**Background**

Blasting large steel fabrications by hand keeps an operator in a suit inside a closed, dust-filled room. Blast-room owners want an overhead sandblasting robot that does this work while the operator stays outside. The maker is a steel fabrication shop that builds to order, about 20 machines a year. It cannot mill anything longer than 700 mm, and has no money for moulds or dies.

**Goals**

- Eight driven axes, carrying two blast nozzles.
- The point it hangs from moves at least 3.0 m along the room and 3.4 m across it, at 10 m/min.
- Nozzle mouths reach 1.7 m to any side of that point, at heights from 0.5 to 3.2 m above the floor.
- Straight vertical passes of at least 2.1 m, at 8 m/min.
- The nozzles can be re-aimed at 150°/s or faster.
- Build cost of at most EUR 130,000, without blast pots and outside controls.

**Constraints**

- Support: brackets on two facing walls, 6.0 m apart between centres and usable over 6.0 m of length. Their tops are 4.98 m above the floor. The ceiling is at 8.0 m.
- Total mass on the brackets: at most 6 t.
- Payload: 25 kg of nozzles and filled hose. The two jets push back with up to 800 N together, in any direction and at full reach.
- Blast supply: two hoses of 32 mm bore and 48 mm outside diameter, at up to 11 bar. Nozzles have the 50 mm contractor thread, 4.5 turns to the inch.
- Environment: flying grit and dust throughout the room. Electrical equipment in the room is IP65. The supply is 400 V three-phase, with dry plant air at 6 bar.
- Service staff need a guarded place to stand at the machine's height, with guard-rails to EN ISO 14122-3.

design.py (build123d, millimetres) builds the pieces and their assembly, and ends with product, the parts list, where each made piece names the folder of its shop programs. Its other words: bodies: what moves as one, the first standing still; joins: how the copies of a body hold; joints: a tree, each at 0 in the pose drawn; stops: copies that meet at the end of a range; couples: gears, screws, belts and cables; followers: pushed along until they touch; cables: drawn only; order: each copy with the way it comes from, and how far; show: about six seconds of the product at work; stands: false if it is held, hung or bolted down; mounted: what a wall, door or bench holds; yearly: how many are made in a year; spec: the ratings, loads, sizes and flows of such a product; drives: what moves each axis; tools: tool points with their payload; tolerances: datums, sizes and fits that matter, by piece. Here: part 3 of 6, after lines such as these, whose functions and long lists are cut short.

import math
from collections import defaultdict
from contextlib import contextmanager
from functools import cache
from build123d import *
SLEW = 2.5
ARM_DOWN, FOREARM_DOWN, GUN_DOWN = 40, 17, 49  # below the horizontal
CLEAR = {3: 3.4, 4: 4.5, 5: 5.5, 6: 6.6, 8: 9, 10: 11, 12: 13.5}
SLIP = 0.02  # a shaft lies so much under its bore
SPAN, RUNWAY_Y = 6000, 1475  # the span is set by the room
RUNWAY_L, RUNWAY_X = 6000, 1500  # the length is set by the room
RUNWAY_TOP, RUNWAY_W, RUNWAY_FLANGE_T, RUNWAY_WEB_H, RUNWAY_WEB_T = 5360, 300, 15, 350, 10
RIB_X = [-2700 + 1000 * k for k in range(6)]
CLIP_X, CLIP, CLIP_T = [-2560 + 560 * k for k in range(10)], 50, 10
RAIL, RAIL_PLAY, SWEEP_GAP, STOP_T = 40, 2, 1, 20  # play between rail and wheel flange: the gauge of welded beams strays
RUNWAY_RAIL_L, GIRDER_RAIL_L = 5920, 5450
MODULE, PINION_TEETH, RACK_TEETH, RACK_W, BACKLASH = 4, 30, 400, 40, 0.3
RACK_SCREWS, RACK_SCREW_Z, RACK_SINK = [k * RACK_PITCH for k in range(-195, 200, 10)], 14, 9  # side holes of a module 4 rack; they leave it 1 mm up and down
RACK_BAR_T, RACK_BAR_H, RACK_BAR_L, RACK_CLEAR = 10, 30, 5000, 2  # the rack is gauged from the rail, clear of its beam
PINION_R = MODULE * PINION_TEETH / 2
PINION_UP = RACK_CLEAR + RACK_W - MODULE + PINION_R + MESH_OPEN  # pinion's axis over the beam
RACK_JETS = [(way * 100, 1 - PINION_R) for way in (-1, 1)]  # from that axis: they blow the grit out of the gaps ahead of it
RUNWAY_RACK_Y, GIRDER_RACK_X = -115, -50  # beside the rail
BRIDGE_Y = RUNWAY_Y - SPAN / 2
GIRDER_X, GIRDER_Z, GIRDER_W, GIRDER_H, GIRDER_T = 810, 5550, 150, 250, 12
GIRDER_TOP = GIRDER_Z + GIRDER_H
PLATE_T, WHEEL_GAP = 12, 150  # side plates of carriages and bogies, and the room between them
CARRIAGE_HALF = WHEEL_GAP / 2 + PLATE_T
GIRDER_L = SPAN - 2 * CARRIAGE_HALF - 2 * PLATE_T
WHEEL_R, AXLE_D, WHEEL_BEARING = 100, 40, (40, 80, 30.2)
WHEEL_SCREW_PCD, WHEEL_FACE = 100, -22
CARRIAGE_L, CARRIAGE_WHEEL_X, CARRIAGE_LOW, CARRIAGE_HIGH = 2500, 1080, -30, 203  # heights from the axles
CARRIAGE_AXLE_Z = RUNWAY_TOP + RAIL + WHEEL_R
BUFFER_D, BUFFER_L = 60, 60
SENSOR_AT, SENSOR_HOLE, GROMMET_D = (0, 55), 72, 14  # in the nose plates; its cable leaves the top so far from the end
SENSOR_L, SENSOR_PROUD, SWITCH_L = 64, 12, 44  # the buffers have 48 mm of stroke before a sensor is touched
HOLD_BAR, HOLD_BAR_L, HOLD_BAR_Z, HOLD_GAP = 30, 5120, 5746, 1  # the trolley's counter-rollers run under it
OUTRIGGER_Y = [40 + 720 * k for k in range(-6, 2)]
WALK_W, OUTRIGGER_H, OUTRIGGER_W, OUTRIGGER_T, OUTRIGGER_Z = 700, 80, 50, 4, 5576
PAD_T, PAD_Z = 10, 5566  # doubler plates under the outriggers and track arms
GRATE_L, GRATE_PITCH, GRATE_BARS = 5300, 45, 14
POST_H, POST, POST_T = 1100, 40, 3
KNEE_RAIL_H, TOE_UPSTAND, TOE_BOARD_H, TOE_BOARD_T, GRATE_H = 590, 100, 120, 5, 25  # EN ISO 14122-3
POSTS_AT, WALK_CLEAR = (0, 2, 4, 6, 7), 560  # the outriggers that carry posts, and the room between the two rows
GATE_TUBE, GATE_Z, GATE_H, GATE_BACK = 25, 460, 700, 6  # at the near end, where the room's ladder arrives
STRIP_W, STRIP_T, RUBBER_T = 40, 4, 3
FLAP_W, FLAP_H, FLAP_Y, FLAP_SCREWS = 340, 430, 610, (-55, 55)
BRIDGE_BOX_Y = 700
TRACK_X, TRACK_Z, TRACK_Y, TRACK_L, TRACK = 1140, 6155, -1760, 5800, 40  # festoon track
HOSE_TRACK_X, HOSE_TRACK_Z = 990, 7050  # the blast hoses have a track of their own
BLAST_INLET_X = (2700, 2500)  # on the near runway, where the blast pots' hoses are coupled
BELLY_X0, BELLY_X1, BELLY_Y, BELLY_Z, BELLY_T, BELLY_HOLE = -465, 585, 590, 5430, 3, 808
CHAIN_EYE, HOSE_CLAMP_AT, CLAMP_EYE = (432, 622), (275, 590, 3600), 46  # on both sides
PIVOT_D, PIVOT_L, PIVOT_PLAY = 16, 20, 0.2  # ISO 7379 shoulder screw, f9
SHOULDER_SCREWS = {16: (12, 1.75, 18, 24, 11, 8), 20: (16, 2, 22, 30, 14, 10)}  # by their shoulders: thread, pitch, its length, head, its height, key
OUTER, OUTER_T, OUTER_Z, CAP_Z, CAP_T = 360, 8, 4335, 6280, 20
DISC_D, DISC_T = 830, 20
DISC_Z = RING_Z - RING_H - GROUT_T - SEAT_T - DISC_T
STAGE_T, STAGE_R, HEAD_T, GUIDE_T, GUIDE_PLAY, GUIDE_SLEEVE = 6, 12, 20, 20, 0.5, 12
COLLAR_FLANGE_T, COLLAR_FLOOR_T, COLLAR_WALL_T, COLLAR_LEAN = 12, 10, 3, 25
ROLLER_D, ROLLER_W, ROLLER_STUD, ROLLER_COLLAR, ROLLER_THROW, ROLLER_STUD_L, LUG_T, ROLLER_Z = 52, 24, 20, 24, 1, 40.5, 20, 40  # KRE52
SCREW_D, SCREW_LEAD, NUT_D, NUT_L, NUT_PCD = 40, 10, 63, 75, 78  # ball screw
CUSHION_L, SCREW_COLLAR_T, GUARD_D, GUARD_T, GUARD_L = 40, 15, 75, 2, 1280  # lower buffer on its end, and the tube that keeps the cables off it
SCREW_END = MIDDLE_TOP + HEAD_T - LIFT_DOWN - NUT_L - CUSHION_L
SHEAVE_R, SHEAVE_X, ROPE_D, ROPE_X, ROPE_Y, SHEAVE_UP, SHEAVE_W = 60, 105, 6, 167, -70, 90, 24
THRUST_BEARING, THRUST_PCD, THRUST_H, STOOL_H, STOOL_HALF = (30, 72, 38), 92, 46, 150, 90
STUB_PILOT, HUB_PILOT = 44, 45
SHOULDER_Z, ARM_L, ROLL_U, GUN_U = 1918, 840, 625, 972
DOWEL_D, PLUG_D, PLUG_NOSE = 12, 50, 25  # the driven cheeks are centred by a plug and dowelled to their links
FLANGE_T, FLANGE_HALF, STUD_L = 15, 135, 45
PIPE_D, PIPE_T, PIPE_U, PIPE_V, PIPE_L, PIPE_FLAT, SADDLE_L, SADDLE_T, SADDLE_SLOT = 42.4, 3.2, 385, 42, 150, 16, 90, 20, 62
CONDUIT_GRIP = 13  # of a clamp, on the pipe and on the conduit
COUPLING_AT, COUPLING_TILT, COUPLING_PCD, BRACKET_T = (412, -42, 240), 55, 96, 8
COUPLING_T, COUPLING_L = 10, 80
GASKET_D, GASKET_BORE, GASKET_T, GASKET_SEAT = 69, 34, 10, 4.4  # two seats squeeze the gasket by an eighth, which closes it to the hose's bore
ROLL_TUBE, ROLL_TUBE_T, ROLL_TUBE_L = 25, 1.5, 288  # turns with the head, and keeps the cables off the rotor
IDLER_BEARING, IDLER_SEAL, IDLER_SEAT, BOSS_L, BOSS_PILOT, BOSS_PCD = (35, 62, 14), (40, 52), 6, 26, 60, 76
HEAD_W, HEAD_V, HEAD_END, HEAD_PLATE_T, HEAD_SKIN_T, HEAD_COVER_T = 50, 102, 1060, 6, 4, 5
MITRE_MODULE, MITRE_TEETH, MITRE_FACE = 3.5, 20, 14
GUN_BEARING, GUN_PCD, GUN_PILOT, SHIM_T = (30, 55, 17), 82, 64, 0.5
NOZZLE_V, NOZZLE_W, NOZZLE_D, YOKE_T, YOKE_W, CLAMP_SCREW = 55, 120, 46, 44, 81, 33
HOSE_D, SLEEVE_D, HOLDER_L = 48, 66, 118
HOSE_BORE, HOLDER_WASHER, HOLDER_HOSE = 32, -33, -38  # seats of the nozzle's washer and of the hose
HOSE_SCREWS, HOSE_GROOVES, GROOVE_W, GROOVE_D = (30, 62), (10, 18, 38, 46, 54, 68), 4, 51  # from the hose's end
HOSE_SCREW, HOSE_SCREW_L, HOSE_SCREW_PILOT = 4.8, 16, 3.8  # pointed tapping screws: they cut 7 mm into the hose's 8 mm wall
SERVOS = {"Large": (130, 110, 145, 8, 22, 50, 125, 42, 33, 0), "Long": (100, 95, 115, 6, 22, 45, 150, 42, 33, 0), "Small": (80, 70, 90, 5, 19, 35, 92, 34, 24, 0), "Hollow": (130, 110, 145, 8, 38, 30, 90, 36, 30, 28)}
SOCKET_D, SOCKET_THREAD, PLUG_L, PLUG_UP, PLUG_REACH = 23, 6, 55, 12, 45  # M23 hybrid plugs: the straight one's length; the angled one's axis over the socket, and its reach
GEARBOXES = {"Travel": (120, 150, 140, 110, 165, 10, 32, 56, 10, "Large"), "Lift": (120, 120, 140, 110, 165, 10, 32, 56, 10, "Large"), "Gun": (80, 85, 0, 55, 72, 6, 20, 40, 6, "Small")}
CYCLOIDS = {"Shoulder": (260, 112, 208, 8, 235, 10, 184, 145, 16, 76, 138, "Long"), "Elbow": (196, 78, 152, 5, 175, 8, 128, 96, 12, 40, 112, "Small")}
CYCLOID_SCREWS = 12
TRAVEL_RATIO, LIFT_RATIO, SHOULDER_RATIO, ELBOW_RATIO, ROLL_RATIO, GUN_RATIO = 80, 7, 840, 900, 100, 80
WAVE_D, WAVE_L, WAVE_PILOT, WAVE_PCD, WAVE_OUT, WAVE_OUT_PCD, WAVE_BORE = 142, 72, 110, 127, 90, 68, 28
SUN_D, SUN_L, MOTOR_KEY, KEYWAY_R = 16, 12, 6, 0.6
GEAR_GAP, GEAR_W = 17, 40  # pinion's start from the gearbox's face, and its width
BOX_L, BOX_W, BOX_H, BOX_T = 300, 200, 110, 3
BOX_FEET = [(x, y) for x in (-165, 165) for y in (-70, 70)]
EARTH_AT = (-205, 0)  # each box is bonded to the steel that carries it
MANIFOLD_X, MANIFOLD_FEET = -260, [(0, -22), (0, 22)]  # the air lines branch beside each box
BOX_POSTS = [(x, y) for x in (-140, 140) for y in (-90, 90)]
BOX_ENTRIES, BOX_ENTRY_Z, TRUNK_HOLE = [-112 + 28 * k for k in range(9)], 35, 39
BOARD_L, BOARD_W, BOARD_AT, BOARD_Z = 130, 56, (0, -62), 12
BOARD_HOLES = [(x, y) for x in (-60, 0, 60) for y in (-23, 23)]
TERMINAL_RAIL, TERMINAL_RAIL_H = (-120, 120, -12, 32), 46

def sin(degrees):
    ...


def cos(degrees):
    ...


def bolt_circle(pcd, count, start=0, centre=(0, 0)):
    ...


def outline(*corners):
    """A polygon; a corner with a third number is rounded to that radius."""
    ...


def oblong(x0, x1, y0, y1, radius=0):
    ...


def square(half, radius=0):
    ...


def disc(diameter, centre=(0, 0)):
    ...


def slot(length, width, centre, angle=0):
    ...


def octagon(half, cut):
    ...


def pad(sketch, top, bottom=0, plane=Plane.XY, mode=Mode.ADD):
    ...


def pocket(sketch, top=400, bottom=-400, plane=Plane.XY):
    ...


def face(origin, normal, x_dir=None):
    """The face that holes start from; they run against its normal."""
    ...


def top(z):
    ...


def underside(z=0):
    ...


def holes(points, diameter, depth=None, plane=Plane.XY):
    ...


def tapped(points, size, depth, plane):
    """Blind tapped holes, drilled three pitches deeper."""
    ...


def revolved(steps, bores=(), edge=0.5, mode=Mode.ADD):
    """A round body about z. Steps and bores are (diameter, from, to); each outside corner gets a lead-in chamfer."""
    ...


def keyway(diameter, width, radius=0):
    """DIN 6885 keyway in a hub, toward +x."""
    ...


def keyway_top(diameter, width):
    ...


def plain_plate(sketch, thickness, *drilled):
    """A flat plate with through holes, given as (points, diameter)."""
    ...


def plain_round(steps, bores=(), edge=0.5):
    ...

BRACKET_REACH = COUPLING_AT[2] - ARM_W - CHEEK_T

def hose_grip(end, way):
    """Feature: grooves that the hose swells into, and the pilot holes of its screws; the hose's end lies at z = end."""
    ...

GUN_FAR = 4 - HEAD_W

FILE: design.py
MITRE_TOE = (MITRE_MODULE * MITRE_TEETH / 2) - MITRE_FACE * cos(45)  # a mitre gear's small end from the apex


def make_gun_spacer():
    return plain_round([(36, 0, MITRE_TOE - 3 - GUN_FAR)], [(GUN_BEARING[0] + 0.1, 0, MITRE_TOE - 3 - GUN_FAR)])


def yoke_outline():
    """Drawn in (v, w)."""
    end, split = NOZZLE_V + CLAMP_SCREW + 8, NOZZLE_W - 0.5
    with BuildSketch() as sketch:
        add(outline((-45, YOKE_W), (45, YOKE_W), (end, split - 22), (end, split), (-end, split), (-end, split - 22)))
        with Locations((-NOZZLE_V, NOZZLE_W), (NOZZLE_V, NOZZLE_W)):
            Circle(NOZZLE_D / 2, mode=Mode.SUBTRACT)
    return sketch.sketch


def make_gun_yoke():
    split = face((0, NOZZLE_W - 0.5, 0), (0, 1, 0))
    with BuildPart() as yoke:
        pad(yoke_outline(), YOKE_T / 2, -YOKE_T / 2)
        holes([(0, 0)], 25, plane=split)
        pocket(keyway(25, 8), plane=Plane(split.origin, (0, 0, 1), (0, 1, 0)))
        tapped([(side * NOZZLE_V + way * CLAMP_SCREW, 0) for side in (-1, 1) for way in (-1, 1)], 6, 15, split)
    return yoke.part


def clamp_outline():
    end = CLAMP_SCREW + 6.5
    with BuildSketch() as sketch:
        add(outline((-end, 0.5), (end, 0.5), (end, 16), (22.5, 16, 8.5), (14, 29, 12), (-14, 29, 12), (-22.5, 16, 8.5), (-end, 16)))
        Circle(NOZZLE_D / 2, mode=Mode.SUBTRACT)
    return sketch.sketch


def make_nozzle_clamp():
    with BuildPart() as cap:
        pad(clamp_outline(), YOKE_T / 2, -YOKE_T / 2)
        holes([(-CLAMP_SCREW, 0), (CLAMP_SCREW, 0)], CLEAR[6], plane=Plane.XZ)
    return cap.part


def make_yoke_washer():
    return plain_plate(disc(30), 4, ([(0, 0)], CLEAR[6]))


NOZZLE_THREAD, NOZZLE_PITCH, NOZZLE_THREAD_L = 50, 25.4 / 4.5, 22  # 50 mm contractor thread, 4.5 to the inch
NOZZLE_CORE, WASHER_NECK = 44.4, 38


def holder_sleeve():
    """Feature: the turned body; z = 0 is its front."""
    revolved([(SLEEVE_D, -HOLDER_L, 0)], [(HOSE_D + 0.5, -HOLDER_L, HOLDER_HOSE), (WASHER_NECK + 0.2, HOLDER_HOSE, HOLDER_WASHER), (NOZZLE_CORE, HOLDER_WASHER, -24), (NOZZLE_THREAD, -24, 0)], 0)


def make_nozzle_holder():
    """Takes the 32 x 48 blast hose, which butts on the neck of the nozzle's washer."""
    with BuildPart() as holder:
        holder_sleeve()
        chamfer(holder.edges().filter_by(GeomType.CIRCLE).group_by(SortBy.RADIUS)[-1], 1)
        hose_grip(HOLDER_HOSE, -1)
    return holder.part


def make_sensor_board():
    """Fuses the cabinet's 24 V for one box, and gathers up to three sensors and a lamp"""
    return plain_plate(oblong(-BOARD_L / 2, BOARD_L / 2, -BOARD_W / 2, BOARD_W / 2), 1.6, (BOARD_HOLES, 3.2))


# ================================================================ bought parts
@cache
def screw(standard, size, length):
    with BuildPart() as piece:
        if standard == "ISO4026":
            revolved([(size, -length, 0)])
            head, key, deep = 0, size / 2, size / 2
        elif standard == "ISO10642":
            revolve(Plane.XZ * outline((0, -length), (size / 2, -length), (size / 2, -0.62 * size), (1.12 * size, 0), (0, 0)), Axis.Z)
            head, key, deep = 0, {5: 3, 6: 4, 8: 5, 10: 6}[size], 0.44 * size
        elif standard == "ISO7380":
            wide, head, key = {4: (7.6, 2.2, 2.5), 5: (9.5, 2.75, 3), 6: (10.5, 3.3, 4)}[size]
            revolve(Plane.XZ * outline((0, -length), (size / 2, -length), (size / 2, 0), (wide / 2, 0), (wide / 2, 0.15 * head), (0.42 * wide, 0.6 * head), (0.26 * wide, head), (0, head)), Axis.Z)
            deep = 0.6 * head
        else:
            wide, key = {3: (5.5, 2.5), 5: (8.5, 4), 6: (10, 5), 8: (13, 6), 10: (16, 8), 12: (18, 10), 16: (24, 14)}[size]
            revolved([(size, -length, 0), (wide, 0, size)], edge=0)
            head, deep = size, 0.55 * size
        pocket(outline(*bolt_circle(key / cos(30), 6)), head, head - deep)
    return piece.part


def nut(size, across, high, insert=0):
    with BuildPart() as piece:
        pad(outline(*bolt_circle(across / cos(30), 6)), high)
        if insert:
            pad(disc(0.94 * across), high + insert, high)
        holes([(0, 0)], size)
    return piece.part


def hose_screw():
    shank, tip = HOSE_SCREW / 2, 0.8 * HOSE_SCREW
    with BuildPart() as piece:
        revolve(Plane.XZ * outline((0, -HOSE_SCREW_L), (0.5, -HOSE_SCREW_L), (shank, tip - HOSE_SCREW_L), (shank, 0), (4.55, 0), (4.55, 2.3), (3.05, 3.98), (0, 3.98)), Axis.Z)
        for turn in (0, 90):
            pocket(slot(5, 1, (0, 0), turn), 4, 1.8)
    return piece.part


def dowel(diameter, length):
    return plain_round([(diameter, 0, length)], edge=diameter / 10)


def stud():
    return plain_round([(10, -STUD_L, 0)])


def shoulder_screw(diameter, length):
    """z = 0 is the shoulder's end."""
    size, _, reach, head_d, head_h, key = SHOULDER_SCREWS[diameter]
    head = length + PIVOT_PLAY
    with BuildPart() as piece:
        revolved([(size, -reach, 0), (diameter - 3 * SLIP, 0, head), (head_d, head, head + head_h)], edge=0)
        pocket(outline(*bolt_circle(key / cos(30), 6)), head + head_h, head + head_h - 0.75 * key)
    return piece.part


def bearing_ring(sizes, inner):
    bore, outside, width = sizes
    race, band = bore + 0.3 * (outside - bore), bore + 0.7 * (outside - bore)
    play = 0 if inner else 0.02
    steps = [(race + 50 * play, 0, width / 4 - play), (band + 2 * play, width / 4 - play, 3 * width / 4 + play), (race + 50 * play, 3 * width / 4 + play, width)]
    return plain_round(steps, [(bore, 0, width)], 0.6) if inner else plain_round([(outside, 0, width)], steps, 0.6)


def servo_frame(size):
    return square(size / 2) & disc(1.28 * size)


def servo_stator(which):
    size, pilot, pcd, bolt, shaft, _, length = SERVOS[which][:7]
    with BuildPart() as stator:
        pad(servo_frame(size), 0, -10)
        pad(octagon(size / 2, 0.3 * size), -10, -length)
        revolved([(pilot - SLIP, 0, 3)])
        holes(bolt_circle(pcd, 4, 45), CLEAR[bolt], 10)
        if which == "Small":
            socket_boss(which)
        revolved([(shaft + 0.06, -length, 12 - length), (0.55 * size + 1, 12 - length, -16), (shaft + 0.06, -16, 3)], edge=0, mode=Mode.SUBTRACT)
    return stator.part


def servo_rotor(which):
    size, _, _, _, shaft, reach, length, brake, encoder, bore = SERVOS[which]
    back = -length - brake - encoder / 2
    steps = [(shaft, back, -length - 20), (0.6 * size, -length - 20, -length - 14), (shaft, -length - 14, 12.03 - length), (0.55 * size, 12.03 - length, -16.03), (shaft, -16.03, reach)]
    with BuildPart() as rotor:
        revolved(steps, [(bore, back, reach)] if bore else (), 0)
        pad(slot(reach - 12, MOTOR_KEY - SLIP, (0, (reach + 8) / 2), 90), keyway_top(shaft, MOTOR_KEY) - 0.3, shaft / 2 - 3, Plane.YZ)
    return rotor.part


def servo_brake(which):
    size, _, _, _, shaft, _, length, brake = SERVOS[which][:8]
    with BuildPart() as case:
        pad(octagon(size / 2, 0.3 * size), -length, -length - brake)
        revolved([(shaft + 2, -length - brake, -length - 20.3), (0.6 * size + 2, -length - 20.3, -length - 13.7), (shaft + 2, -length - 13.7, -length)], edge=0, mode=Mode.SUBTRACT)
    return case.part


def servo_socket(which):
    """Mouth of the hybrid socket for power, brake and encoder: on the rear cap, or on a small servo's side, with x toward the rear."""
    size, *_, length, brake, encoder, bore = SERVOS[which]
    if which == "Small":
        return Location(Plane((size / 2 + 8, 0, 32 - length), (0, 0, -1), (1, 0, 0)))
    return Location(underside(-length - brake - encoder - 14)) * Pos(0, -0.32 * size if bore else 0, 0)


def socket_boss(which):
    """Feature: the socket, with its keyway."""
    mouth = Plane(servo_socket(which))
    pad(disc(SOCKET_D), 0, -14, mouth)
    pocket(disc(14) + oblong(0, 8.5, -1, 1), 0, -6, mouth)


def servo_plug(angled):
    """z = 0 bears on the socket; the keyed insert goes in, and the ring nut draws it home."""
    with BuildPart() as plug:
        revolved([(28, -SOCKET_THREAD, 2 * PLUG_UP)] if angled else [(28, -SOCKET_THREAD, 20), (22, 20, PLUG_L)], edge=1)
        pocket(disc(SOCKET_D) - disc(14 - SLIP) - oblong(0, 8.4, -0.95, 0.95), 0, -SOCKET_THREAD)
        pocket(disc(SOCKET_D), -5.5, -SOCKET_THREAD)
        if angled:
            pad(disc(20, (0, PLUG_UP)), PLUG_REACH, 0, Plane.YZ)
    return plug.part


def servo_encoder(which):
    size, _, _, _, shaft, _, length, brake, encoder, bore = SERVOS[which]
    front = -length - brake
    with BuildPart() as cap:
        revolved([(0.86 * size, front - encoder, front)], edge=2)
        if which != "Small":
            socket_boss(which)
        holes([(0, 0)], shaft + 2, encoder / 2 + 2, top(front))
        if bore:
            holes([(0, 0)], bore)
    return cap.part


def motor_flange(which, plane):
    """Feature: a reducer's flange for its motor, and the room of its input coupling."""
    size, pilot, pcd, bolt, shaft, reach = SERVOS[which][:6]
    pad(servo_frame(size), 0, -12, plane)
    holes([(0, 0)], pilot, 4, plane)
    holes(bolt_circle(pcd, 4, 45), bolt, 12, plane)
    holes([(0, 0)], shaft + 8, 8, plane)
    pocket(disc(shaft + 16.06), -7.97, -reach - 6.03, plane)


def input_coupling(which):
    """A reducer's input, in its motor's coordinates."""
    shaft, reach, *_, bore = SERVOS[which][4:]
    with BuildPart() as coupling:
        revolved([(shaft + 16, 8, reach + 6)], edge=0)
        holes([(0, 0)], shaft, reach - 7, underside(8))
        pocket(keyway(shaft, MOTOR_KEY), reach + 1, 8)
        if bore:
            holes([(0, 0)], bore)
    return coupling.part


def gearbox_motor(which):
    """Where a planetary gearbox's motor sits; behind a flange it stands cornerwise, to leave the screws free."""
    return Pos(0, 0, -GEARBOXES[which][1]) * Rot(0, 0, 45 if GEARBOXES[which][2] else 90)


def gearbox_case(which):
    body, length, flange, pilot, pcd, bolt, shaft, _, _, motor = GEARBOXES[which]
    with BuildPart() as case:
        revolved([(body - 6 * (not flange), 12 - length, -16), (body + 4, -16, 0), (pilot - SLIP, 0, 5)])
        if flange:
            pad(square(flange / 2, 10), 0, -12)
            holes(bolt_circle(pcd, 4, 45), CLEAR[bolt], 12)
        else:
            holes(bolt_circle(pcd, 4, 45), bolt, 12)
        motor_flange(motor, Plane(gearbox_motor(which) * Rot(180, 0, 0)))
        revolved([(0.7 * body + 0.06, SERVOS[motor][5] + 7 - length, -17.97), (shaft + 8.06, -17.97, 5)], edge=0, mode=Mode.SUBTRACT)
        holes([(0, 0)], SUN_D + 2)
    return case.part


def gearbox_input(which):
    """Keyed coupling and sun pinion, in the motor's coordinates."""
    motor = GEARBOXES[which][9]
    with BuildPart() as sun:
        add(input_coupling(motor))
        revolved([(SUN_D, SERVOS[motor][5] + 6, SERVOS[motor][5] + 6 + SUN_L)], edge=0)
    return sun.part


def gearbox_output(which):
    """Planet carrier and output shaft, with its key."""
    body, length, flange, _, _, _, shaft, reach, key, motor = GEARBOXES[which]
    shoulder = GEAR_GAP if flange else 16
    with BuildPart() as output:
        revolved([(0.7 * body, SERVOS[motor][5] + 7.03 - length, -18), (shaft + 8, -18, shoulder), (shaft - SLIP, shoulder, reach)], edge=0)
        pad(slot(reach - shoulder - 6, key - SLIP, (0, (shoulder + reach) / 2), 90), keyway_top(shaft, key) - 0.3, 0, Plane.YZ)
        holes([(0, 0)], SUN_D + 0.4, SUN_L - 0.8, underside(SERVOS[motor][5] + 7.03 - length))
        if flange:
            holes([(0, 0)], 10, 24, top(reach))
    return output.part


def cycloid_motor(which):
    length, head, reach = [CYCLOIDS[which][k] for k in (1, 9, 10)]
    return Location(Plane((reach, 0, length + head / 2), (0, 1, 0), (-1, 0, 0)))


def cycloid_case(which):
    """Ring gear and angle head; z = 0 bears on the side plate, and the motor lies on +x."""
    case_d, length, pilot, pilot_l, pcd, bolt, output, _, _, head, reach, motor = CYCLOIDS[which]
    with BuildPart() as case:
        revolved([(pilot - SLIP, -pilot_l, 0), (case_d, 0, 30), (case_d - 16, 30, length)], edge=1)
        pad(disc(0.38 * case_d), length + head, length)
        pad(oblong(0, reach - 12, -0.12 * case_d, 0.12 * case_d), length + head, length)
        motor_flange(motor, Plane(cycloid_motor(which) * Rot(180, 0, 0)))
        revolved([(output + 0.06, -pilot_l, 23.97), (pilot + 0.06, 23.97, length - 11.97), (30, length - 11.97, length + head / 2)], edge=0, mode=Mode.SUBTRACT)
        holes([(0, length + head / 2)], 20, reach - 20, face((reach - 20, 0, 0), (1, 0, 0)))
        holes(bolt_circle(pcd, CYCLOID_SCREWS, 15), bolt, 20, underside())
    return case.part


def cycloid_input(which):
    """Coupling and bevel pinion shaft, in the motor's coordinates."""
    reach, motor = CYCLOIDS[which][10:]
    with BuildPart() as shaft:
        add(input_coupling(motor))
        revolved([(18, SERVOS[motor][5] + 6, reach - 15.5)], edge=0)
    return shaft.part


def cycloid_output(which):
    """Carrier with the cycloid discs, between its angular-contact bearings."""
    _, length, pilot, pilot_l, _, _, output, pcd, count, head = CYCLOIDS[which][:10]
    with BuildPart() as carrier:
        revolved([(output, -pilot_l, 24), (pilot, 24, length - 12), (28, length - 12, length + head / 2 - 1)], edge=0)
        holes(bolt_circle(pcd, count), 10, 22, underside(-pilot_l))
        holes([(0, 0)], PLUG_D, 14, underside(-pilot_l))
    return carrier.part


def wave_case():
    """Circular spline and outer ring of the crossed-roller bearing; z = 0 bears on the seal ring."""
    with BuildPart() as case:
        revolved([(WAVE_D, 12 - WAVE_L, 0), (WAVE_PILOT - SLIP, 0, 4)], edge=1)
        motor_flange("Hollow", underside(-WAVE_L))
        revolved([(106.06, 37 - WAVE_L, -5.97), (WAVE_OUT + 0.06, -5.97, 4)], edge=0, mode=Mode.SUBTRACT)
        holes([(0, 0)], WAVE_BORE + 2)
        holes(bolt_circle(WAVE_PCD, 8, 22.5), 6, 14)
    return case.part


def wave_output():
    with BuildPart() as output:
        revolved([(106, 37.03 - WAVE_L, -6), (WAVE_OUT, -6, 4)], [(WAVE_BORE, 37.03 - WAVE_L, 4)], 0)
        holes(bolt_circle(WAVE_OUT_PCD, 6), 8, 18, top(4))
        holes([(0, 0)], HUB_PILOT, 5, top(4))
    return output.part


def mitre_gear(bore, key, back, set_screw):
    """Straight bevel gear; its apex is the origin and it lies toward +z."""
    pitch_r = MITRE_MODULE * MITRE_TEETH / 2
    cone, toe = pitch_r / sin(45), MITRE_TOE / pitch_r
    flank = [(-1.25, 0.86), (0, 0.73), (0.5, 0.56), (1, 0.28)]  # height and half thickness, in modules
    section = [(h, -w) for h, w in flank] + flank[::-1]
    root = (pitch_r - 1.2 * MITRE_MODULE * cos(45), pitch_r + 1.2 * MITRE_MODULE * sin(45))
    with BuildPart() as wheel:
        revolve(Plane.XZ * outline((0, MITRE_TOE - 3), (bore / 2 + 3.5, MITRE_TOE - 3), (bore / 2 + 3.5, toe * root[1]), (toe * root[0], toe * root[1]), root, (bore / 2 + 10, root[1]), (bore / 2 + 10, back), (0, back)), Axis.Z)
        heel = [Vector(pitch_r + h * MITRE_MODULE * cos(45), w * MITRE_MODULE, pitch_r - h * MITRE_MODULE * sin(45)) for h, w in [(-1.5, -0.86), *section, (-1.5, 0.86)]]
        tooth = Solid.make_loft([Wire.make_polygon([p * k for p in heel]) for k in (toe + 0.1 / cone, 1 - 0.1 / cone)], ruled=True)
        with PolarLocations(0, MITRE_TEETH):
            add(tooth)
        holes([(0, 0)], bore)
        pocket(keyway(bore, key))
        if set_screw:
            holes([(0, back - 6)], 5, 12, Plane((-bore / 2 - 10, 0, 0), (0, -1, 0), (-1, 0, 0)))
    return wheel.part


def parallel_key(length):
    return plain_plate(slot(length, 8, (0, 0)), 7)


THRUST_Z = CAP_Z + CAP_T + THRUST_H - THRUST_BEARING[2]
COUPLING_Z = CAP_Z + CAP_T + STOOL_H + PLATE_T - GEAR_GAP  # top of the lift coupling
LIFT_COUPLING_L = 76


def ball_screw():
    """z = 0 is the shoulder under the thrust bearing."""
    end = COUPLING_Z - 42 - THRUST_Z
    with BuildPart() as shaft:
        revolved([(SCREW_D, SCREW_END - THRUST_Z, 0), (THRUST_BEARING[0], 0, COUPLING_Z - LIFT_COUPLING_L - THRUST_Z), (22, COUPLING_Z - LIFT_COUPLING_L - THRUST_Z, end)])
        pad(slot(28, 6 - SLIP, (0, end - 17), 90), keyway_top(22, 6) - 0.3, 0, Plane.YZ)
        holes([(0, 0)], 16, 34, underside(SCREW_END - THRUST_Z))
    return shaft.part


def ball_nut():
    with BuildPart() as piece:
        revolved([(NUT_D, -NUT_L, 0), (100, 0, 14)], [(SCREW_D + 0.06, -NUT_L, 14)])
        pad(disc(7, (0, 7)), 62, 49, Plane.XZ)  # grease nipple, toward the hatch
        holes(bolt_circle(NUT_PCD + 6, 6), CLEAR[8])
    return piece.part


def screw_cushion():
    return plain_round([(NUT_D, 0, CUSHION_L)], [(SCREW_D - 1, 0, CUSHION_L)], 2)


def breather():
    with BuildPart() as vent:
        revolved([(24, -12, 0), (28, 0, 12), (60, 12, 55)], edge=1)
        pad(outline(*bolt_circle(32 / cos(30), 6)), 10)
        holes([(0, 0)], 18, 50, underside(-12))
    return vent.part


def v_ring():
    """Spliced from profile and bonded round the disc's rim; its lip runs on the belly plates"""
    rim, lip = DISC_D / 2 + 0.05, BELLY_Z - DISC_Z - 0.4
    with BuildPart() as seal:
        revolve(Plane.XZ * outline((rim, 0), (rim + 2, -3), (rim + 8, lip), (rim + 10, lip), (rim + 6, -2), (rim + 10, 0), (rim + 10, 12), (rim, 12)), Axis.Z)
    return seal.part


def lock_nut():
    with BuildPart() as piece:
        revolved([(45, 0, 12)], [(THRUST_BEARING[0], 0, 12)], 0)
        with PolarLocations(22.5, 4):
            Box(4, 5, 24, mode=Mode.SUBTRACT)
    return piece.part


def lift_coupling():
    with BuildPart() as coupling:
        revolved([(65, -LIFT_COUPLING_L, 0)], [(22, -LIFT_COUPLING_L, -41), (32, -41, 0)])
        pocket(keyway(22, 6), -41, -LIFT_COUPLING_L)
        pocket(keyway(32, 10), 0, -41)
    return coupling.part


def sheave():
    with BuildPart() as wheel:
        revolved([(24, -SHEAVE_W / 2, -9), (2 * SHEAVE_R + 8, -9, -3.5), (2 * SHEAVE_R - 7, -3.5, 3.5), (2 * SHEAVE_R + 8, 3.5, 9), (24, 9, SHEAVE_W / 2)], [(12.1, -SHEAVE_W / 2, SHEAVE_W / 2)])
    return wheel.part


TERMINAL_THREAD = 100


def rope_terminal():
    """z = 0 is the middle of its thread, which gives 22 mm of adjustment each way."""
    with BuildPart() as terminal:
        revolved([(10, -TERMINAL_THREAD / 2, TERMINAL_THREAD / 2), (12, TERMINAL_THREAD / 2, TERMINAL_THREAD / 2 + 50)])
        holes([(0, 0)], ROPE_D + 0.5, 40, top(TERMINAL_THREAD / 2 + 50))
    return terminal.part

def track_roller():
    """KRE52: z = 0 bears on the lug. Turning it on its eccentric collar sets it to its track, and its nut locks it."""
    with BuildPart() as roller:
        revolved([(ROLLER_STUD, -ROLLER_STUD_L, 0), (36, 0, 1), (ROLLER_D, 1, 1 + ROLLER_W)])
        pad(disc(ROLLER_COLLAR - SLIP, (ROLLER_THROW, 0)), 0, -18)
        pocket(outline(*bolt_circle(9, 6)), 1 + ROLLER_W, ROLLER_W - 5)
    return roller.part


def roller_washer():
    return plain_plate(disc(37), 3, ([(0, 0)], 21))


def buffer():
    return plain_round([(12, -PLATE_T, 0), (BUFFER_D, 0, BUFFER_L)], edge=2)


def barrel_sensor(length):
    """Threaded M18 from end to end; z = 0 is its face."""
    return plain_round([(18, -length, 0)])


def rack_jet():
    """z = 0 bears on the plate; the air comes in along +x."""
    with BuildPart() as jet:
        revolved([(10, -PLATE_T, 0), (13, 0, 15)])
        pad(outline(*bolt_circle(14 / cos(30), 6)), 4)
        pad(disc(10, (0, 9.5)), 16, 0, Plane.YZ)
        holes([(0, 0)], 2, PLATE_T + 10, underside(-PLATE_T))
    return jet.part


def air_manifold(regulator):
    """Push-in ports on both ends and on top; the one at the supply has a filter and a regulator."""
    with BuildPart() as block:
        pad(oblong(-18, 18, -14, 14, 2), 28)
        pad(oblong(-10, 10, -32, 32, 2), 4)
        holes(MANIFOLD_FEET, CLEAR[8])
        if regulator:
            pad(oblong(-36, -10, 10, 24), 26, 12)
            pad(disc(40, (-38, 22)), -20, -160, Plane.XZ)
    return block.part


def pivot_cap():
    """Domed hub cap; z = 0 bears on the boss."""
    skin, bore = 1.5, IDLER_BEARING[1] / 2 + 0.02
    with BuildPart() as cap:
        with BuildSketch(Plane.XZ):
            with BuildLine():
                Polyline((bore - skin, 4), (bore - skin, -5), (bore, -5), (bore, 0), (bore + 5, 0), (bore + 5, 3))
                RadiusArc((bore + 5, 3), (0, 14), -70)
                Line((0, 14), (0, 14 - skin))
                RadiusArc((0, 14 - skin), (bore - skin, 4), 70)
            make_face()
        revolve(axis=Axis.Z)
    return cap.part


def tube_bush():
    bore = ROLL_TUBE - 2 * ROLL_TUBE_T
    return plain_round([(bore + 0.05, -8, 0), (ROLL_TUBE - 0.2, 0, 2)], [(bore - 3, -8, 2)], 0.4)


def signal_lamp():
    return plain_round([(18, -COLLAR_FLANGE_T, 0), (44, 0, 16), (40, 16, 30), (44, 30, 46), (40, 46, 62)], edge=1.5)


def eye_bolt():
    with BuildPart() as eye:
        revolved([(10, -17, 0), (25, 0, 8)])
        with Locations((0, 0, 26)):
            Torus(17.5, 5, rotation=(90, 0, 0))
    return eye.part


def conduit_clamp():
    """z = 0 is where pipe and conduit meet."""
    with BuildPart() as clamp:
        revolved([(52, -CONDUIT_GRIP, CONDUIT_GRIP)], [(PIPE_D, -CONDUIT_GRIP, CONDUIT_GRIP)], 1)
        for way in (-1, 1):
            pad(oblong(-8, 8, way * 30 - 6, way * 30 + 6, 2), 8, -8)
            pad(disc(9, (way * 31, 0)), 14, -14, Plane.YZ)
    return clamp.part


def hose_clamp():
    with BuildPart() as clamp:
        revolved([(64, -22, 22)], [(HOSE_D, -22, 22)], 1)
        for side in (Plane.XZ, Plane.XZ.rotated((0, 0, 180)), Plane.XZ.rotated((0, 0, -90))):
            pad(oblong(26, CLAMP_EYE, -13, 13), 3, -3, side)
            pad(disc(26, (CLAMP_EYE, 0)), 3, -3, side)
            pocket(disc(14, (CLAMP_EYE, 0)), 3, -3, side)
    return clamp.part


def chain(length):
    """DIN 5685 C chain 4 x 32 along z, with a quick link at each end. Square wire"""
    wire, pitch = 4, 31.8
    count = 2 * int((length - 90 - pitch) / pitch / 2) + 1
    first = (length - count * pitch) / 2
    links = [(0, first, 14), *[(first + k * pitch, first + (k + 1) * pitch, 8) for k in range(count)], (length - first, length, 14)]
    solids = []
    for k, (start, end, width) in enumerate(links):
        inside, middle = end - start - 0.4, (0, (start + end) / 2)
        ring = slot(inside + 2 * wire, width + 2 * wire, middle, 90) - slot(inside, width, middle, 90)
        solids.append(extrude((Plane.YZ if k % 2 else Plane.XZ) * ring, wire / 2, both=True))
    with BuildPart() as piece:
        add(solids)
    return piece.part


def nozzle():
    """Venturi of boron carbide, 13 mm throat; z = 0 bears on the holder."""
    profile = [(16, -NOZZLE_THREAD_L), (NOZZLE_THREAD / 2, -NOZZLE_THREAD_L), (NOZZLE_THREAD / 2, 0), (27, 0), (27, 3), (NOZZLE_D / 2, 3), (NOZZLE_D / 2, 56), (21, 74), (18, 76), (16, 118), (10, 118), (6.5, 35), (6.5, 25)]
    with BuildPart() as piece:
        revolve(Plane.XZ * outline(*profile), Axis.Z)
    return piece.part


def nozzle_washer():
    """Drawn free; the nozzle squeezes it from 13 to 11. Its neck lines the holder as far as the hose."""
    return plain_round([(WASHER_NECK, HOLDER_HOSE - HOLDER_WASHER, 0), (NOZZLE_CORE - 0.4, 0, 13)], [(HOSE_BORE, HOLDER_HOSE - HOLDER_WASHER, 13)], 0)


BOX_EARTH = (-55, 35)  # the box's own earth stud, on its end


def junction_box():
    with BuildPart() as box:
        pad(oblong(-BOX_L / 2, BOX_L / 2, -BOX_W / 2, BOX_W / 2, 8), BOX_H)
        pocket(box_room(), BOX_H, BOX_T)
        for x, y in BOX_FEET:
            pad(oblong(x - 17, x + 17, y - 13, y + 13, 2), 4)
        holes(BOX_FEET, CLEAR[8])
        holes(BOX_POSTS, 5, 14, top(BOX_H))
        glands = face((0, BOX_W / 2 + 10, 0), (0, 1, 0))
        for x in BOX_ENTRIES:
            pad(outline(*bolt_circle(26, 6, 30, (x, -BOX_ENTRY_Z))), 0, -10, glands)
        holes([(x, -BOX_ENTRY_Z) for x in BOX_ENTRIES], 12, 10 + 2 * BOX_T, glands)
        for way in (-1, 1):
            pad(outline(*bolt_circle(60, 6, 0, (10, 60))), way * (BOX_L / 2 + 7) + 7, way * (BOX_L / 2 + 7) - 7, Plane.YZ)
        holes([(10, 60)], TRUNK_HOLE, plane=Plane.YZ)
        pad(disc(10, BOX_EARTH), -BOX_L / 2, -BOX_L / 2 - 8, Plane.YZ)
        pad(oblong(*TERMINAL_RAIL), TERMINAL_RAIL_H, BOX_T)
        for x, y in BOARD_HOLES:
            pad(disc(7, (BOARD_AT[0] + x, BOARD_AT[1] + y)), BOARD_Z, BOX_T)
        holes([(BOARD_AT[0] + x, BOARD_AT[1] + y) for x, y in BOARD_HOLES], 3, 8, top(BOARD_Z))
    return box.part


def gland_plug():
    return plain_round([(12.05, -9, 0), (16, 0, 2)], edge=0.3)


def trunk_plug():
    return plain_round([(TRUNK_HOLE + 0.05, -12, 0), (TRUNK_HOLE + 6, 0, 3)], edge=0.3)


def cable_gland():
    with BuildPart() as gland:
        revolved([(16, -8, 0), (15.2, 0, 5.5), (21, 5.5, 25)], edge=1)
        pad(outline(*bolt_circle(19 / cos(30), 6)), 3.5)
        holes([(0, 0)], 10.2)
    return gland.part


def grommet():
    return plain_round([(GROMMET_D + 0.4, -PLATE_T, 0), (20, 0, 2)], [(5.2, -PLATE_T, 2)], 0.3)


def earth_lug():
    with BuildPart() as lug:
        pad(slot(30, 16, (0, -7), 90), 2)
        pad(oblong(-4, 4, -30, -16), 8)
        holes([(0, 0)], 8.4)
    return lug.part


def guide_sleeve():
    return plain_round([(GUIDE_SLEEVE, -GUIDE_T, 0), (20, 0, 2)], [(CLEAR[8], -GUIDE_T, 2)], 0.3)


def box_room():
    x, y = BOX_L / 2 - BOX_T, BOX_W / 2 - BOX_T
    return outline((x, 24 - y), (x, y - 24), (x - 24, y), (24 - x, y), (-x, y - 24), (-x, 24 - y), (24 - x, -y), (x - 24, -y))


def junction_box_lid():
    return plain_plate(oblong(-BOX_L / 2, BOX_L / 2, -BOX_W / 2, BOX_W / 2, 8), BOX_T, (BOX_POSTS, CLEAR[5]))


def shaft_seal(shaft, outside):
    """With no shaft, a sealing cap."""
    return plain_round([(outside, 0, 7)], [(outside - 6, 0, 3), (shaft, 3, 7)] if shaft else (), 0)


# ================================================================ putting it together
# Screws are class 10.9, and 12.9 in the reducers; all go in with medium threadlocker, and covers on liquid gasket. Neither is drawn
X, Y, Z = Vector(1, 0, 0), Vector(0, 1, 0), Vector(0, 0, 1)
places, bodies, joins, joints, couples, followers, order = defaultdict(list), defaultdict(list), [], [], [], [], []
screw_kinds, dowel_kinds, steps = {}, {}, [order]
SCREW_NAMES = {"ISO4762": "Cap screw", "ISO7380": "Button screw", "ISO10642": "Sunk screw", "ISO4026": "Set screw"}


def at(frame, x=0, y=0, z=0, up=Z, ahead=None):
    """A place in a frame: the piece's z lies along up, and its x along ahead."""
    return frame * Location(Plane((x, y, z), ahead or (Y if abs(up.X) > 0.99 else X), up))


def point(frame, x=0, y=0, z=0):
    return [round(c, 3) for c in (frame * Pos(x, y, z)).position]


def toward(frame, way=Z):
    return [round(c, 6) for c in (frame * Pos(way)).position - frame.position]


def named(body, piece, place):
    places[piece].append(place)
    bodies[body].append(f"{piece}-{len(places[piece])}")
    return bodies[body][-1]


def step(copies, frame, way):
    """Way: the move that takes them off again, in the frame; a list is a path."""
    if isinstance(way, list):
        steps[-1].append({"put": copies, "path": [toward(frame, move) for move in way]})
    else:
        steps[-1].append({"put": copies, "from": toward(frame, way.normalized()), "travel": round(way.length)} if steps[-1] else {"put": copies})


def fit(body, piece, place, way=300 * Z, join=None, to=()):
    """Fits one copy, which comes along way, in the piece's own axes."""
    copy = named(body, piece, place)
    step([copy], place, way)
    joins.extend([copy, other, join] for other in ([to] if isinstance(to, str) else to))
    return copy


def weld(body, piece, place, way, *to):
    """MIG fillet welds, or butt welds in the corner grooves."""
    return fit(body, piece, place, way, "weld", to)


def unit(place, way, *parts):
    """Fits a bought unit; each part is (body, piece) or (body, piece, its own place in the unit)."""
    copies = [named(body, piece, place * own[0] if own else place) for body, piece, *own in parts]
    step(copies, place, way)
    return copies


def screws(body, standard, size, length, frame, points, z=0, up=Z, then=(), singly=False):
    """Screws whose heads bear at z in the frame; then: further moves, where they come in round a corner; singly: each in a step of its own."""
    piece = f"{SCREW_NAMES[standard]} M{size}x{length}"
    screw_kinds[piece] = (standard, size, length)
    copies = [named(body, piece, at(frame, x, y, z, up)) for x, y in points]
    for batch in [[copy] for copy in copies] if singly else [copies]:
        step(batch, frame, [up * (length + 2), *then] if then else up * (length + 15))
    return copies


def dowels(body, diameter, length, frame, points, z, up, *into):
    """Pins in holes that are reamed through both pieces; they are driven in against up, until their tips lie at z."""
    piece = f"Dowel {diameter}x{length}"
    dowel_kinds[piece] = (diameter, length)
    for x, y in points:
        fit(body, piece, at(frame, x, y, z, up), (length + 5) * Z, "press", into)


@contextmanager
def aside(name, frame, way):
    """A group that is built on the bench and then fitted as one."""
    steps.append([])
    yield
    group = steps.pop()
    steps[-1].append({"group": name, "steps": group})
    if len(steps[-1]) == 1:
        steps[-1].append({"put": ["@" + name]})
    else:
        step(["@" + name], frame, way)


def joint(name, kind, on, moves, frame, way=Z, travel=None, **words):
    joints.append({"name": name, "type": kind, "on": on, "moves": moves, "at": point(frame), "axis": toward(frame, way), **({"range": travel} if travel else {}), **words})


DATUM_Z = SHOULDER_Z - ARM_L * sin(ARM_DOWN) - HEAD_END * sin(FOREARM_DOWN) - HEAD_V * cos(FOREARM_DOWN)
WORLD = Pos(0, 0, -DATUM_Z)
COLUMN = WORLD * Rot(0, 0, SLEW)
HOUSING = at(COLUMN, z=SHOULDER_Z, up=-X, ahead=-Y)
ARM = HOUSING * Rot(0, 0, -ARM_DOWN)
FOREARM = ARM * Pos(ARM_L, 0, 0) * Rot(0, 0, ARM_DOWN - FOREARM_DOWN)
GUN = FOREARM * Pos(GUN_U, 0, 0) * Rot(0, 0, FOREARM_DOWN - GUN_DOWN)
ENDS = {"far": at(WORLD, y=BRIDGE_Y), "near": at(WORLD, y=BRIDGE_Y, ahead=-X)}  # +y points to the wall
ORIGIN = [(0, 0)]
motors, sockets, racks, jets, stops, buffers, sensors, sensor_ways, rails = {}, {}, {}, {}, {}, {}, {}, {}, {}


def fit_motor(name, body, which, frame, follows, ratio, gearing):
    """A servo on its reducer; gearing is the reducer's input and output."""
    stator, rotor, *_ = unit(frame, -150 * Z, (body, f"{which} servo stator"), (f"{name} rotor", f"{which} servo rotor"), (body, f"{which} servo brake"), (body, f"{which} servo encoder"))
    pcd, size = SERVOS[which][2:4]
    screws(body, "ISO4762", size, 20, frame, bolt_circle(pcd, 4, 45), -10, -Z, singly=True)
    joint(f"{name} rotor", "hinge", body, f"{name} rotor", frame)
    couples.append({"follows": f"{name} rotor", "drive": follows, "ratio": ratio, "between": gearing, "unit": True})
    socket, angled = frame * servo_socket(which), which == "Small"
    fit(body, "Angled plug" if angled else "Straight plug", socket, 10 * Z)
    motors[name], sockets[name] = [stator, rotor], at(socket, PLUG_REACH, 0, PLUG_UP, -X) if angled else at(socket, z=PLUG_L, up=-Z)


def fit_gearbox(name, body, which, frame, ratio, turn=0):
    """A planetary gearbox with its servo; the output is a body of its own."""
    motor = frame * gearbox_motor(which)
    _, output, coupling = unit(frame, -200 * Z, (body, f"{which} gearbox case"), (f"{name} shaft", f"{which} gearbox output", Rot(0, 0, turn)), (f"{name} rotor", f"{which} gearbox input", gearbox_motor(which)))
    if GEARBOXES[which][2]:
        screws(body, "ISO4762", 10, 25, frame, bolt_circle(GEARBOXES[which][4], 4, 45), -12, -Z, singly=True)
    joint(f"{name} shaft", "hinge", body, f"{name} shaft", frame)
    fit_motor(name, body, GEARBOXES[which][9], motor, f"{name} shaft", ratio, [coupling, output])


def fit_pinion(name, piece, frame, turn, way=100 * Z):
    frame = frame * Rot(0, 0, turn)
    copy = fit(f"{name} shaft", piece, at(frame, z=GEAR_GAP), way)
    fit(f"{name} shaft", "End washer", at(frame, z=GEAR_GAP + GEAR_W), 30 * Z)
    screws(f"{name} shaft", "ISO4762", 10, 25, frame, ORIGIN, GEAR_GAP + GEAR_W + 6)
    return copy


def fit_jets(name, body, drive):
    jets[name] = [at(drive * Rot(0, 0, 90), x, y, 0, -Z, Y) for x, y in RACK_JETS]
    for frame in jets[name]:
        fit(body, "Rack jet", frame, 15 * Z)


def fit_rack(name, body, frame, beam):
    """The rack is set to the rail with a gauge, length by length, and screwed sideways to a welded bar."""
    weld(body, "Rack bar", at(frame, 0, (RACK_W + RACK_BAR_T) / 2, RACK_BAR_H / 2, X), 100 * Y, beam)
    racks[name] = fit(body, "Rack", at(frame, z=RACK_CLEAR), 100 * Z)
    screws(body, "ISO4762", 8, 40, at(frame, 0, RACK_SINK - RACK_W / 2, RACK_CLEAR, -Y), [(x, RACK_SCREW_Z) for x in RACK_SCREWS])


def fit_wheel(name, body, frame):
    """The frame's z is the axle, pointing outward."""
    down = -300 * Y * math.copysign(1, toward(frame, Y)[2])
    with aside(name, frame, down):
        wheel = fit(name, "Wheel", frame)
        _, outer = unit(at(frame, z=-WHEEL_BEARING[2] / 2), -60 * Z, (body, "Wheel bearing inner"), (name, "Wheel bearing outer"))
        fit(name, "Wheel cover", at(frame, z=WHEEL_FACE, up=-Z), 50 * Z)
        screws(name, "ISO4762", 6, 16, frame, bolt_circle(WHEEL_SCREW_PCD, 3), WHEEL_FACE - 6, -Z)
        for way in (Z, -Z):
            fit(body, "Axle spacer", at(frame, z=way.Z * WHEEL_BEARING[2] / 2, up=way), 50 * Z)
    joins.append([outer, wheel, "press"])
    fit(body, "Axle", at(frame, z=CARRIAGE_HALF), 200 * Z)
    fit(body, "End washer", at(frame, z=-CARRIAGE_HALF, up=-Z), 30 * Z)
    screws(body, "ISO4762", 10, 25, frame, ORIGIN, -CARRIAGE_HALF - 6, -Z)
    joint(name, "hinge", body, name, frame)


def fit_truck(name, body, frame, kind, length, high):
    """Welds a carriage or bogie: x along its rail, y outward, z up from the axles."""
    lid = fit(body, f"{kind} top", at(frame, z=high))
    for way in (-1, 1):
        sensor_ways[name, way] = at(frame, way * (length / 2 - SENSOR_HOLE), 0, high + PLATE_T), lid
    sides = [weld(body, f"{kind} side", at(frame, y=y, up=-Y), -300 * Y, lid) for y in (-WHEEL_GAP / 2, CARRIAGE_HALF)]
    for way in (-1, 1):
        weld(body, f"{kind} nose", at(frame, x=way * (length / 2 - PLATE_T), up=way * X, ahead=way * Y), 100 * Z, *sides)
    return sides


def fit_sensor(body, piece, frame, nut_z, way):
    """Screwed in along way until its face lies at the frame, and locked by a nut at nut_z on that side."""
    fit(body, piece, frame, way)
    side = way[0].normalized() if isinstance(way, list) else way.normalized()
    fit(body, "Sensor nut", at(frame, z=nut_z, up=side), [60 * Z, 50 * Y] if isinstance(way, list) else 60 * Z)


def fit_buffers(name, body, frame, length, sensed):
    for way in (-1, 1):
        end = at(frame, x=way * length / 2, up=way * X, ahead=way * Y)
        buffers[name, way] = fit(body, "Buffer", end, 40 * Z)
        if sensed:
            sensors[name, way] = at(end, *SENSOR_AT, SENSOR_PROUD)
            fit_sensor(body, "Limit sensor", sensors[name, way], -SENSOR_PROUD, 70 * Z)
            fit(body, "Grommet", sensor_ways[name, way][0], 20 * Z, "press", sensor_ways[name, way][1])


def fit_box(body, frame, spare=(), length=12):
    """spare: the glands that carry no cable."""
    box = fit(body, "Junction box", frame, 150 * Z)
    for entry in spare:
        fit(body, "Gland plug", at(frame, BOX_ENTRIES[entry], BOX_W / 2 + 10, BOX_ENTRY_Z, Y), 20 * Z, "press", box)
    screws(body, "ISO4762", 8, length, frame, BOX_FEET, 4)
    fit(body, "Earth lug", at(frame, *EARTH_AT), 20 * Z)
    screws(body, "ISO4762", 8, 10, frame, [EARTH_AT], 2)
    manifold = at(frame, MANIFOLD_X)
    fit(body, "Air regulator" if body == "runway" else "Air manifold", manifold, 100 * Z)
    screws(body, "ISO4762", 8, length, manifold, MANIFOLD_FEET, 4)
    if body != "runway":
        fit(body, "Sensor board", at(frame, *BOARD_AT, BOARD_Z, ahead=-X), 150 * Z)
        screws(body, "ISO4762", 3, 8, at(frame, *BOARD_AT), BOARD_HOLES, BOARD_Z + 1.6, then=[100 * Z])
    fit(body, "Junction box lid", at(frame, z=BOX_H), 50 * Z)
    screws(body, "ISO7380", 5, 12, frame, BOX_POSTS, BOX_H + BOX_T)
    return box


def fit_hung(body, sheet, strip, frame, row):
    """A rubber sheet under its clamp strip; z = 0 is the face that it hangs on."""
    fit(body, sheet, frame, 50 * Z)
    fit(body, strip, at(frame, z=RUBBER_T), 50 * Z)
    screws(body, "ISO7380", 6, 16, frame, [(x, 0) for x in row], RUBBER_T + STRIP_T)


def screw_hose(body, frame, end, way):
    for side in (-X, X):
        step([named(body, "Hose screw", at(frame, side.X * SLEEVE_D / 2, 0, end + way * z, side)) for z in HOSE_SCREWS], frame, 20 * side)


def fit_couplings(body, frame):
    """Two halves meet at z = 0; one lies on its plate, with its sleeve through it."""
    lower = at(frame, up=-Z)
    fit(body, "Hose coupling", lower, -100 * Z)
    fit(body, "Coupling gasket", at(frame, z=-GASKET_T / 2), 50 * Z)
    fit(body, "Hose coupling", frame, 50 * Z)
    screws(body, "ISO4762", 8, 30, frame, bolt_circle(COUPLING_PCD, 4, 45), COUPLING_T, singly=True)
    for half in (lower, frame):
        screw_hose(body, half, GASKET_SEAT, 1)


def fit_roller(body, stud, way):
    fit(body, "Track roller", stud, way)
    fit(body, "Roller washer", at(stud, z=-LUG_T, up=-Z), [(ROLLER_STUD_L - LUG_T + 1) * Z, 100 * X])
    fit(body, "Roller nut", at(stud, z=-LUG_T - 3, up=-Z), [(ROLLER_STUD_L - LUG_T - 2) * Z, 100 * X])


# ---------------------------------------------------------------- runways
WEB_Z = RUNWAY_TOP - RUNWAY_FLANGE_T - RUNWAY_WEB_H / 2
RUNWAYS = {end: Pos(RUNWAY_X, 0, 0) * frame * Pos(0, SPAN / 2, 0) for end, frame in ENDS.items()}
BASE_BOX = at(RUNWAYS["far"], 0, RUNWAY_WEB_T / 2, WEB_Z, Y)
mounted = []
for end, runway in RUNWAYS.items():
    with aside(f"{end} runway", WORLD, 600 * Z):
        bottom = fit("runway", "Runway flange", at(runway, z=WEB_Z - (RUNWAY_WEB_H + RUNWAY_FLANGE_T) / 2, up=X))
        web = weld("runway", "Runway web", at(runway, z=WEB_Z, up=X), 400 * Y, bottom)
        flange = weld("runway", "Runway top flange", at(runway, z=RUNWAY_TOP - RUNWAY_FLANGE_T / 2, up=X), 100 * Y, web)
        for x in RIB_X:
            weld("runway", "Runway rib", at(runway, x, -RUNWAY_WEB_T / 2, WEB_Z - RUNWAY_WEB_H / 2, -X, -Y), 200 * X, web)
        weld("runway", "Runway rail", at(runway, z=RUNWAY_TOP + RAIL / 2, up=X), 100 * Y, flange)
        for way in (-1, 1):
            clips = [(x, way * (RAIL + CLIP) / 2) for x in CLIP_X]
            step([named("runway", "Rail clip", at(runway, x, y, RUNWAY_TOP)) for x, y in clips], runway, 50 * Z)
            screws("runway", "ISO4762", 12, 25, runway, clips, RUNWAY_TOP - RUNWAY_FLANGE_T, -Z, then=[200 * way * Y])
            stops[end, way] = weld("runway", "End stop", at(runway, way * RUNWAY_RAIL_L / 2, 0, RUNWAY_TOP, way * X, way * Y), 300 * Y, flange)
        fit_rack(end, "runway", at(runway, 0, RUNWAY_RACK_Y, RUNWAY_TOP), flange)
    mounted.append(bottom)
fit_box("runway", BASE_BOX, range(len(BOX_ENTRIES)))
BLAST_INLETS = [at(WORLD, x, RUNWAY_Y - SPAN - RUNWAY_W / 2 - BRACKET_REACH, WEB_Z - (RUNWAY_WEB_H + RUNWAY_FLANGE_T - BRACKET_T) / 2 + COUPLING_T, ahead=-Y) for x in BLAST_INLET_X]
for frame in BLAST_INLETS:
    weld("runway", "Hose bracket", at(frame, z=-COUPLING_T - BRACKET_T), 100 * X, bottom)
    fit_couplings("runway", frame)

# ---------------------------------------------------------------- bridge
CARRIAGES = {end: at(frame, 0, SPAN / 2, CARRIAGE_AXLE_Z) for end, frame in ENDS.items()}
BRIDGE_BOX = at(WORLD, GIRDER_X + GIRDER_W / 2, BRIDGE_BOX_Y, GIRDER_Z + GIRDER_H / 2, X, -Y)
BRIDGE_DRIVES = {end: at(frame, -GIRDER_X, SPAN / 2 + RUNWAY_RACK_Y - GEAR_W / 2 - GEAR_GAP, RUNWAY_TOP + PINION_UP, Y, -Z) for end, frame in ENDS.items()}


def weld_girder(end, piece):
    """The girder that carries this end's drive."""
    frame, x = ENDS[end], -GIRDER_X * toward(ENDS[end], X)[0]
    girder = fit("bridge", piece, at(WORLD, x, BRIDGE_Y, GIRDER_Z + GIRDER_H / 2, -Y))
    rails[piece] = weld("bridge", "Girder rail", at(WORLD, x, BRIDGE_Y, GIRDER_TOP + RAIL / 2, -Y), 100 * Y, girder)
    weld("bridge", "Hold-down bar", at(WORLD, x - math.copysign((GIRDER_W + HOLD_BAR) / 2, x), BRIDGE_Y, HOLD_BAR_Z + HOLD_BAR / 2, -Y), 100 * Y, girder)
    for way in (-1, 1):
        weld("bridge", "Girder end plate", at(WORLD, x, BRIDGE_Y + way * GIRDER_L / 2, GIRDER_Z, way * Y, -way * X), 100 * Z, girder)
        stops[piece, way] = weld("bridge", "End stop", at(WORLD, x, BRIDGE_Y + way * GIRDER_RAIL_L / 2, GIRDER_TOP, way * Y, -way * X), 300 * Y, girder)
    weld("bridge", "Drive bracket", BRIDGE_DRIVES[end] * Rot(0, 0, 90), -200 * Y, girder)
    weld("bridge", "Flap bar", at(frame, -GIRDER_X, FLAP_Y - BRIDGE_Y + 20, GIRDER_Z - STRIP_W / 2 - 8, -Y), -100 * Y, girder)
    turn = math.degrees((-GIRDER_X - toward(frame, X)[0] * RUNWAY_X) / PINION_R)  # rolled so far from the rack's middle gap
    fit_gearbox(f"{end} drive", "bridge", "Travel", BRIDGE_DRIVES[end], TRAVEL_RATIO, turn)
    wheel = fit_pinion(f"{end} drive", "Travel pinion", BRIDGE_DRIVES[end], turn)
    fit_jets(f"{end} drive", "bridge", BRIDGE_DRIVES[end])
    couples.append({"follows": f"{end} drive shaft", "drive": "bridge", "ratio": toward(frame, X)[0] * math.degrees(1 / PINION_R), "between": [wheel, racks[end]]})
    return girder


def weld_pad(girder, way, y):
    return weld("bridge", "Girder pad", at(WORLD, way * (GIRDER_X + GIRDER_W / 2), y, PAD_Z, way * X, way * Y), 100 * Z, girder)


def fit_carriage(end):
    frame = CARRIAGES[end]
    with aside(f"{end} carriage", frame, 400 * Y):
        sides = fit_truck(end, "bridge", frame, "Carriage", CARRIAGE_L, CARRIAGE_HIGH)
        weld("bridge", "Carriage bottom", at(frame, z=CARRIAGE_LOW), -100 * Z, *sides)
        for k, x in enumerate((-CARRIAGE_WHEEL_X, CARRIAGE_WHEEL_X)):
            fit_wheel(f"{end} wheel {k + 1}", "bridge", at(frame, x, up=Y))
        fit_buffers(end, "bridge", frame, CARRIAGE_L, end == "far")
    return sides[0]


def weld_walkway(girder):
    """Railed on both sides and at the far end, with a self-closing gate at the near end."""
    edge, deck_z, middle_y = -GIRDER_X - GIRDER_W / 2 - PAD_T, OUTRIGGER_Z + OUTRIGGER_H, (OUTRIGGER_Y[0] + OUTRIGGER_Y[-1]) / 2
    middle_x = edge - WALK_W + POST + WALK_CLEAR / 2
    outriggers = [weld("bridge", "Outrigger", at(WORLD, edge - WALK_W / 2, y, OUTRIGGER_Z + OUTRIGGER_H / 2, X), -100 * Z, weld_pad(girder, -1, y)) for y in OUTRIGGER_Y]
    for k in [1, *range(3, GRATE_BARS + 1)]:  # a toe board stands in place of the second
        weld("bridge", "Grating bar", at(WORLD, edge - k * GRATE_PITCH, middle_y, deck_z + GRATE_H / 2, -Y), 100 * Y, *outriggers)
    rows, handrails, toe_boards = {way: middle_x + way * (WALK_CLEAR + POST) / 2 for way in (-1, 1)}, [], []
    posts = {way: [weld("bridge", "Walkway post", at(WORLD, x, OUTRIGGER_Y[k], deck_z + POST_H / 2), 100 * Z, outriggers[k]) for k in POSTS_AT] for way, x in rows.items()}
    pivot = at(WORLD, middle_x - WALK_CLEAR / 2 + GATE_BACK + GATE_TUBE / 2, OUTRIGGER_Y[0] + (POST + GATE_TUBE) / 2, deck_z + GATE_Z)
    hinge, leaf = unit(pivot, [100 * Y, 700 * Z], ("bridge", "Gate hinge"), ("gate", "Gate"))
    joins.append([hinge, posts[-1][0], "weld"])
    for way, x in rows.items():
        handrails.append(weld("bridge", "Handrail", at(WORLD, x, middle_y, deck_z + POST_H + POST / 2, -Y), 100 * Y, *posts[way]))
        weld("bridge", "Handrail", at(WORLD, x + way * POST, middle_y, deck_z + KNEE_RAIL_H, -Y), 100 * way * X, *posts[way])
        toe_boards.append(weld("bridge", "Toe board", at(WORLD, x - way * (POST + TOE_BOARD_T) / 2, middle_y, deck_z + GRATE_H + TOE_UPSTAND - TOE_BOARD_H / 2, -Y), 200 * Y, *posts[way]))
    far_end = at(WORLD, middle_x, OUTRIGGER_Y[-1], deck_z)
    weld("bridge", "End toe board", at(far_end, z=GRATE_H + TOE_UPSTAND / 2, up=X), 200 * Y, *toe_boards)
    weld("bridge", "End rail", at(far_end, z=KNEE_RAIL_H, up=X), -200 * X, posts[-1][-1], posts[1][-1])
    weld("bridge", "End rail", at(far_end, z=POST_H + POST / 2, up=X), 100 * Y, *handrails)
    joint("gate", "hinge", "bridge", "gate", pivot, Z, [0, 90], holds_by=[hinge, leaf])
    return [{"joint": "gate", "at": 0, "between": [leaf, posts[1][0]]}, {"joint": "gate", "at": 90, "between": [leaf, hinge]}]


TRACKS, carriers = {"Cable": (TRACK_X, TRACK_Z), "Hose": (HOSE_TRACK_X, HOSE_TRACK_Z)}, defaultdict(list)
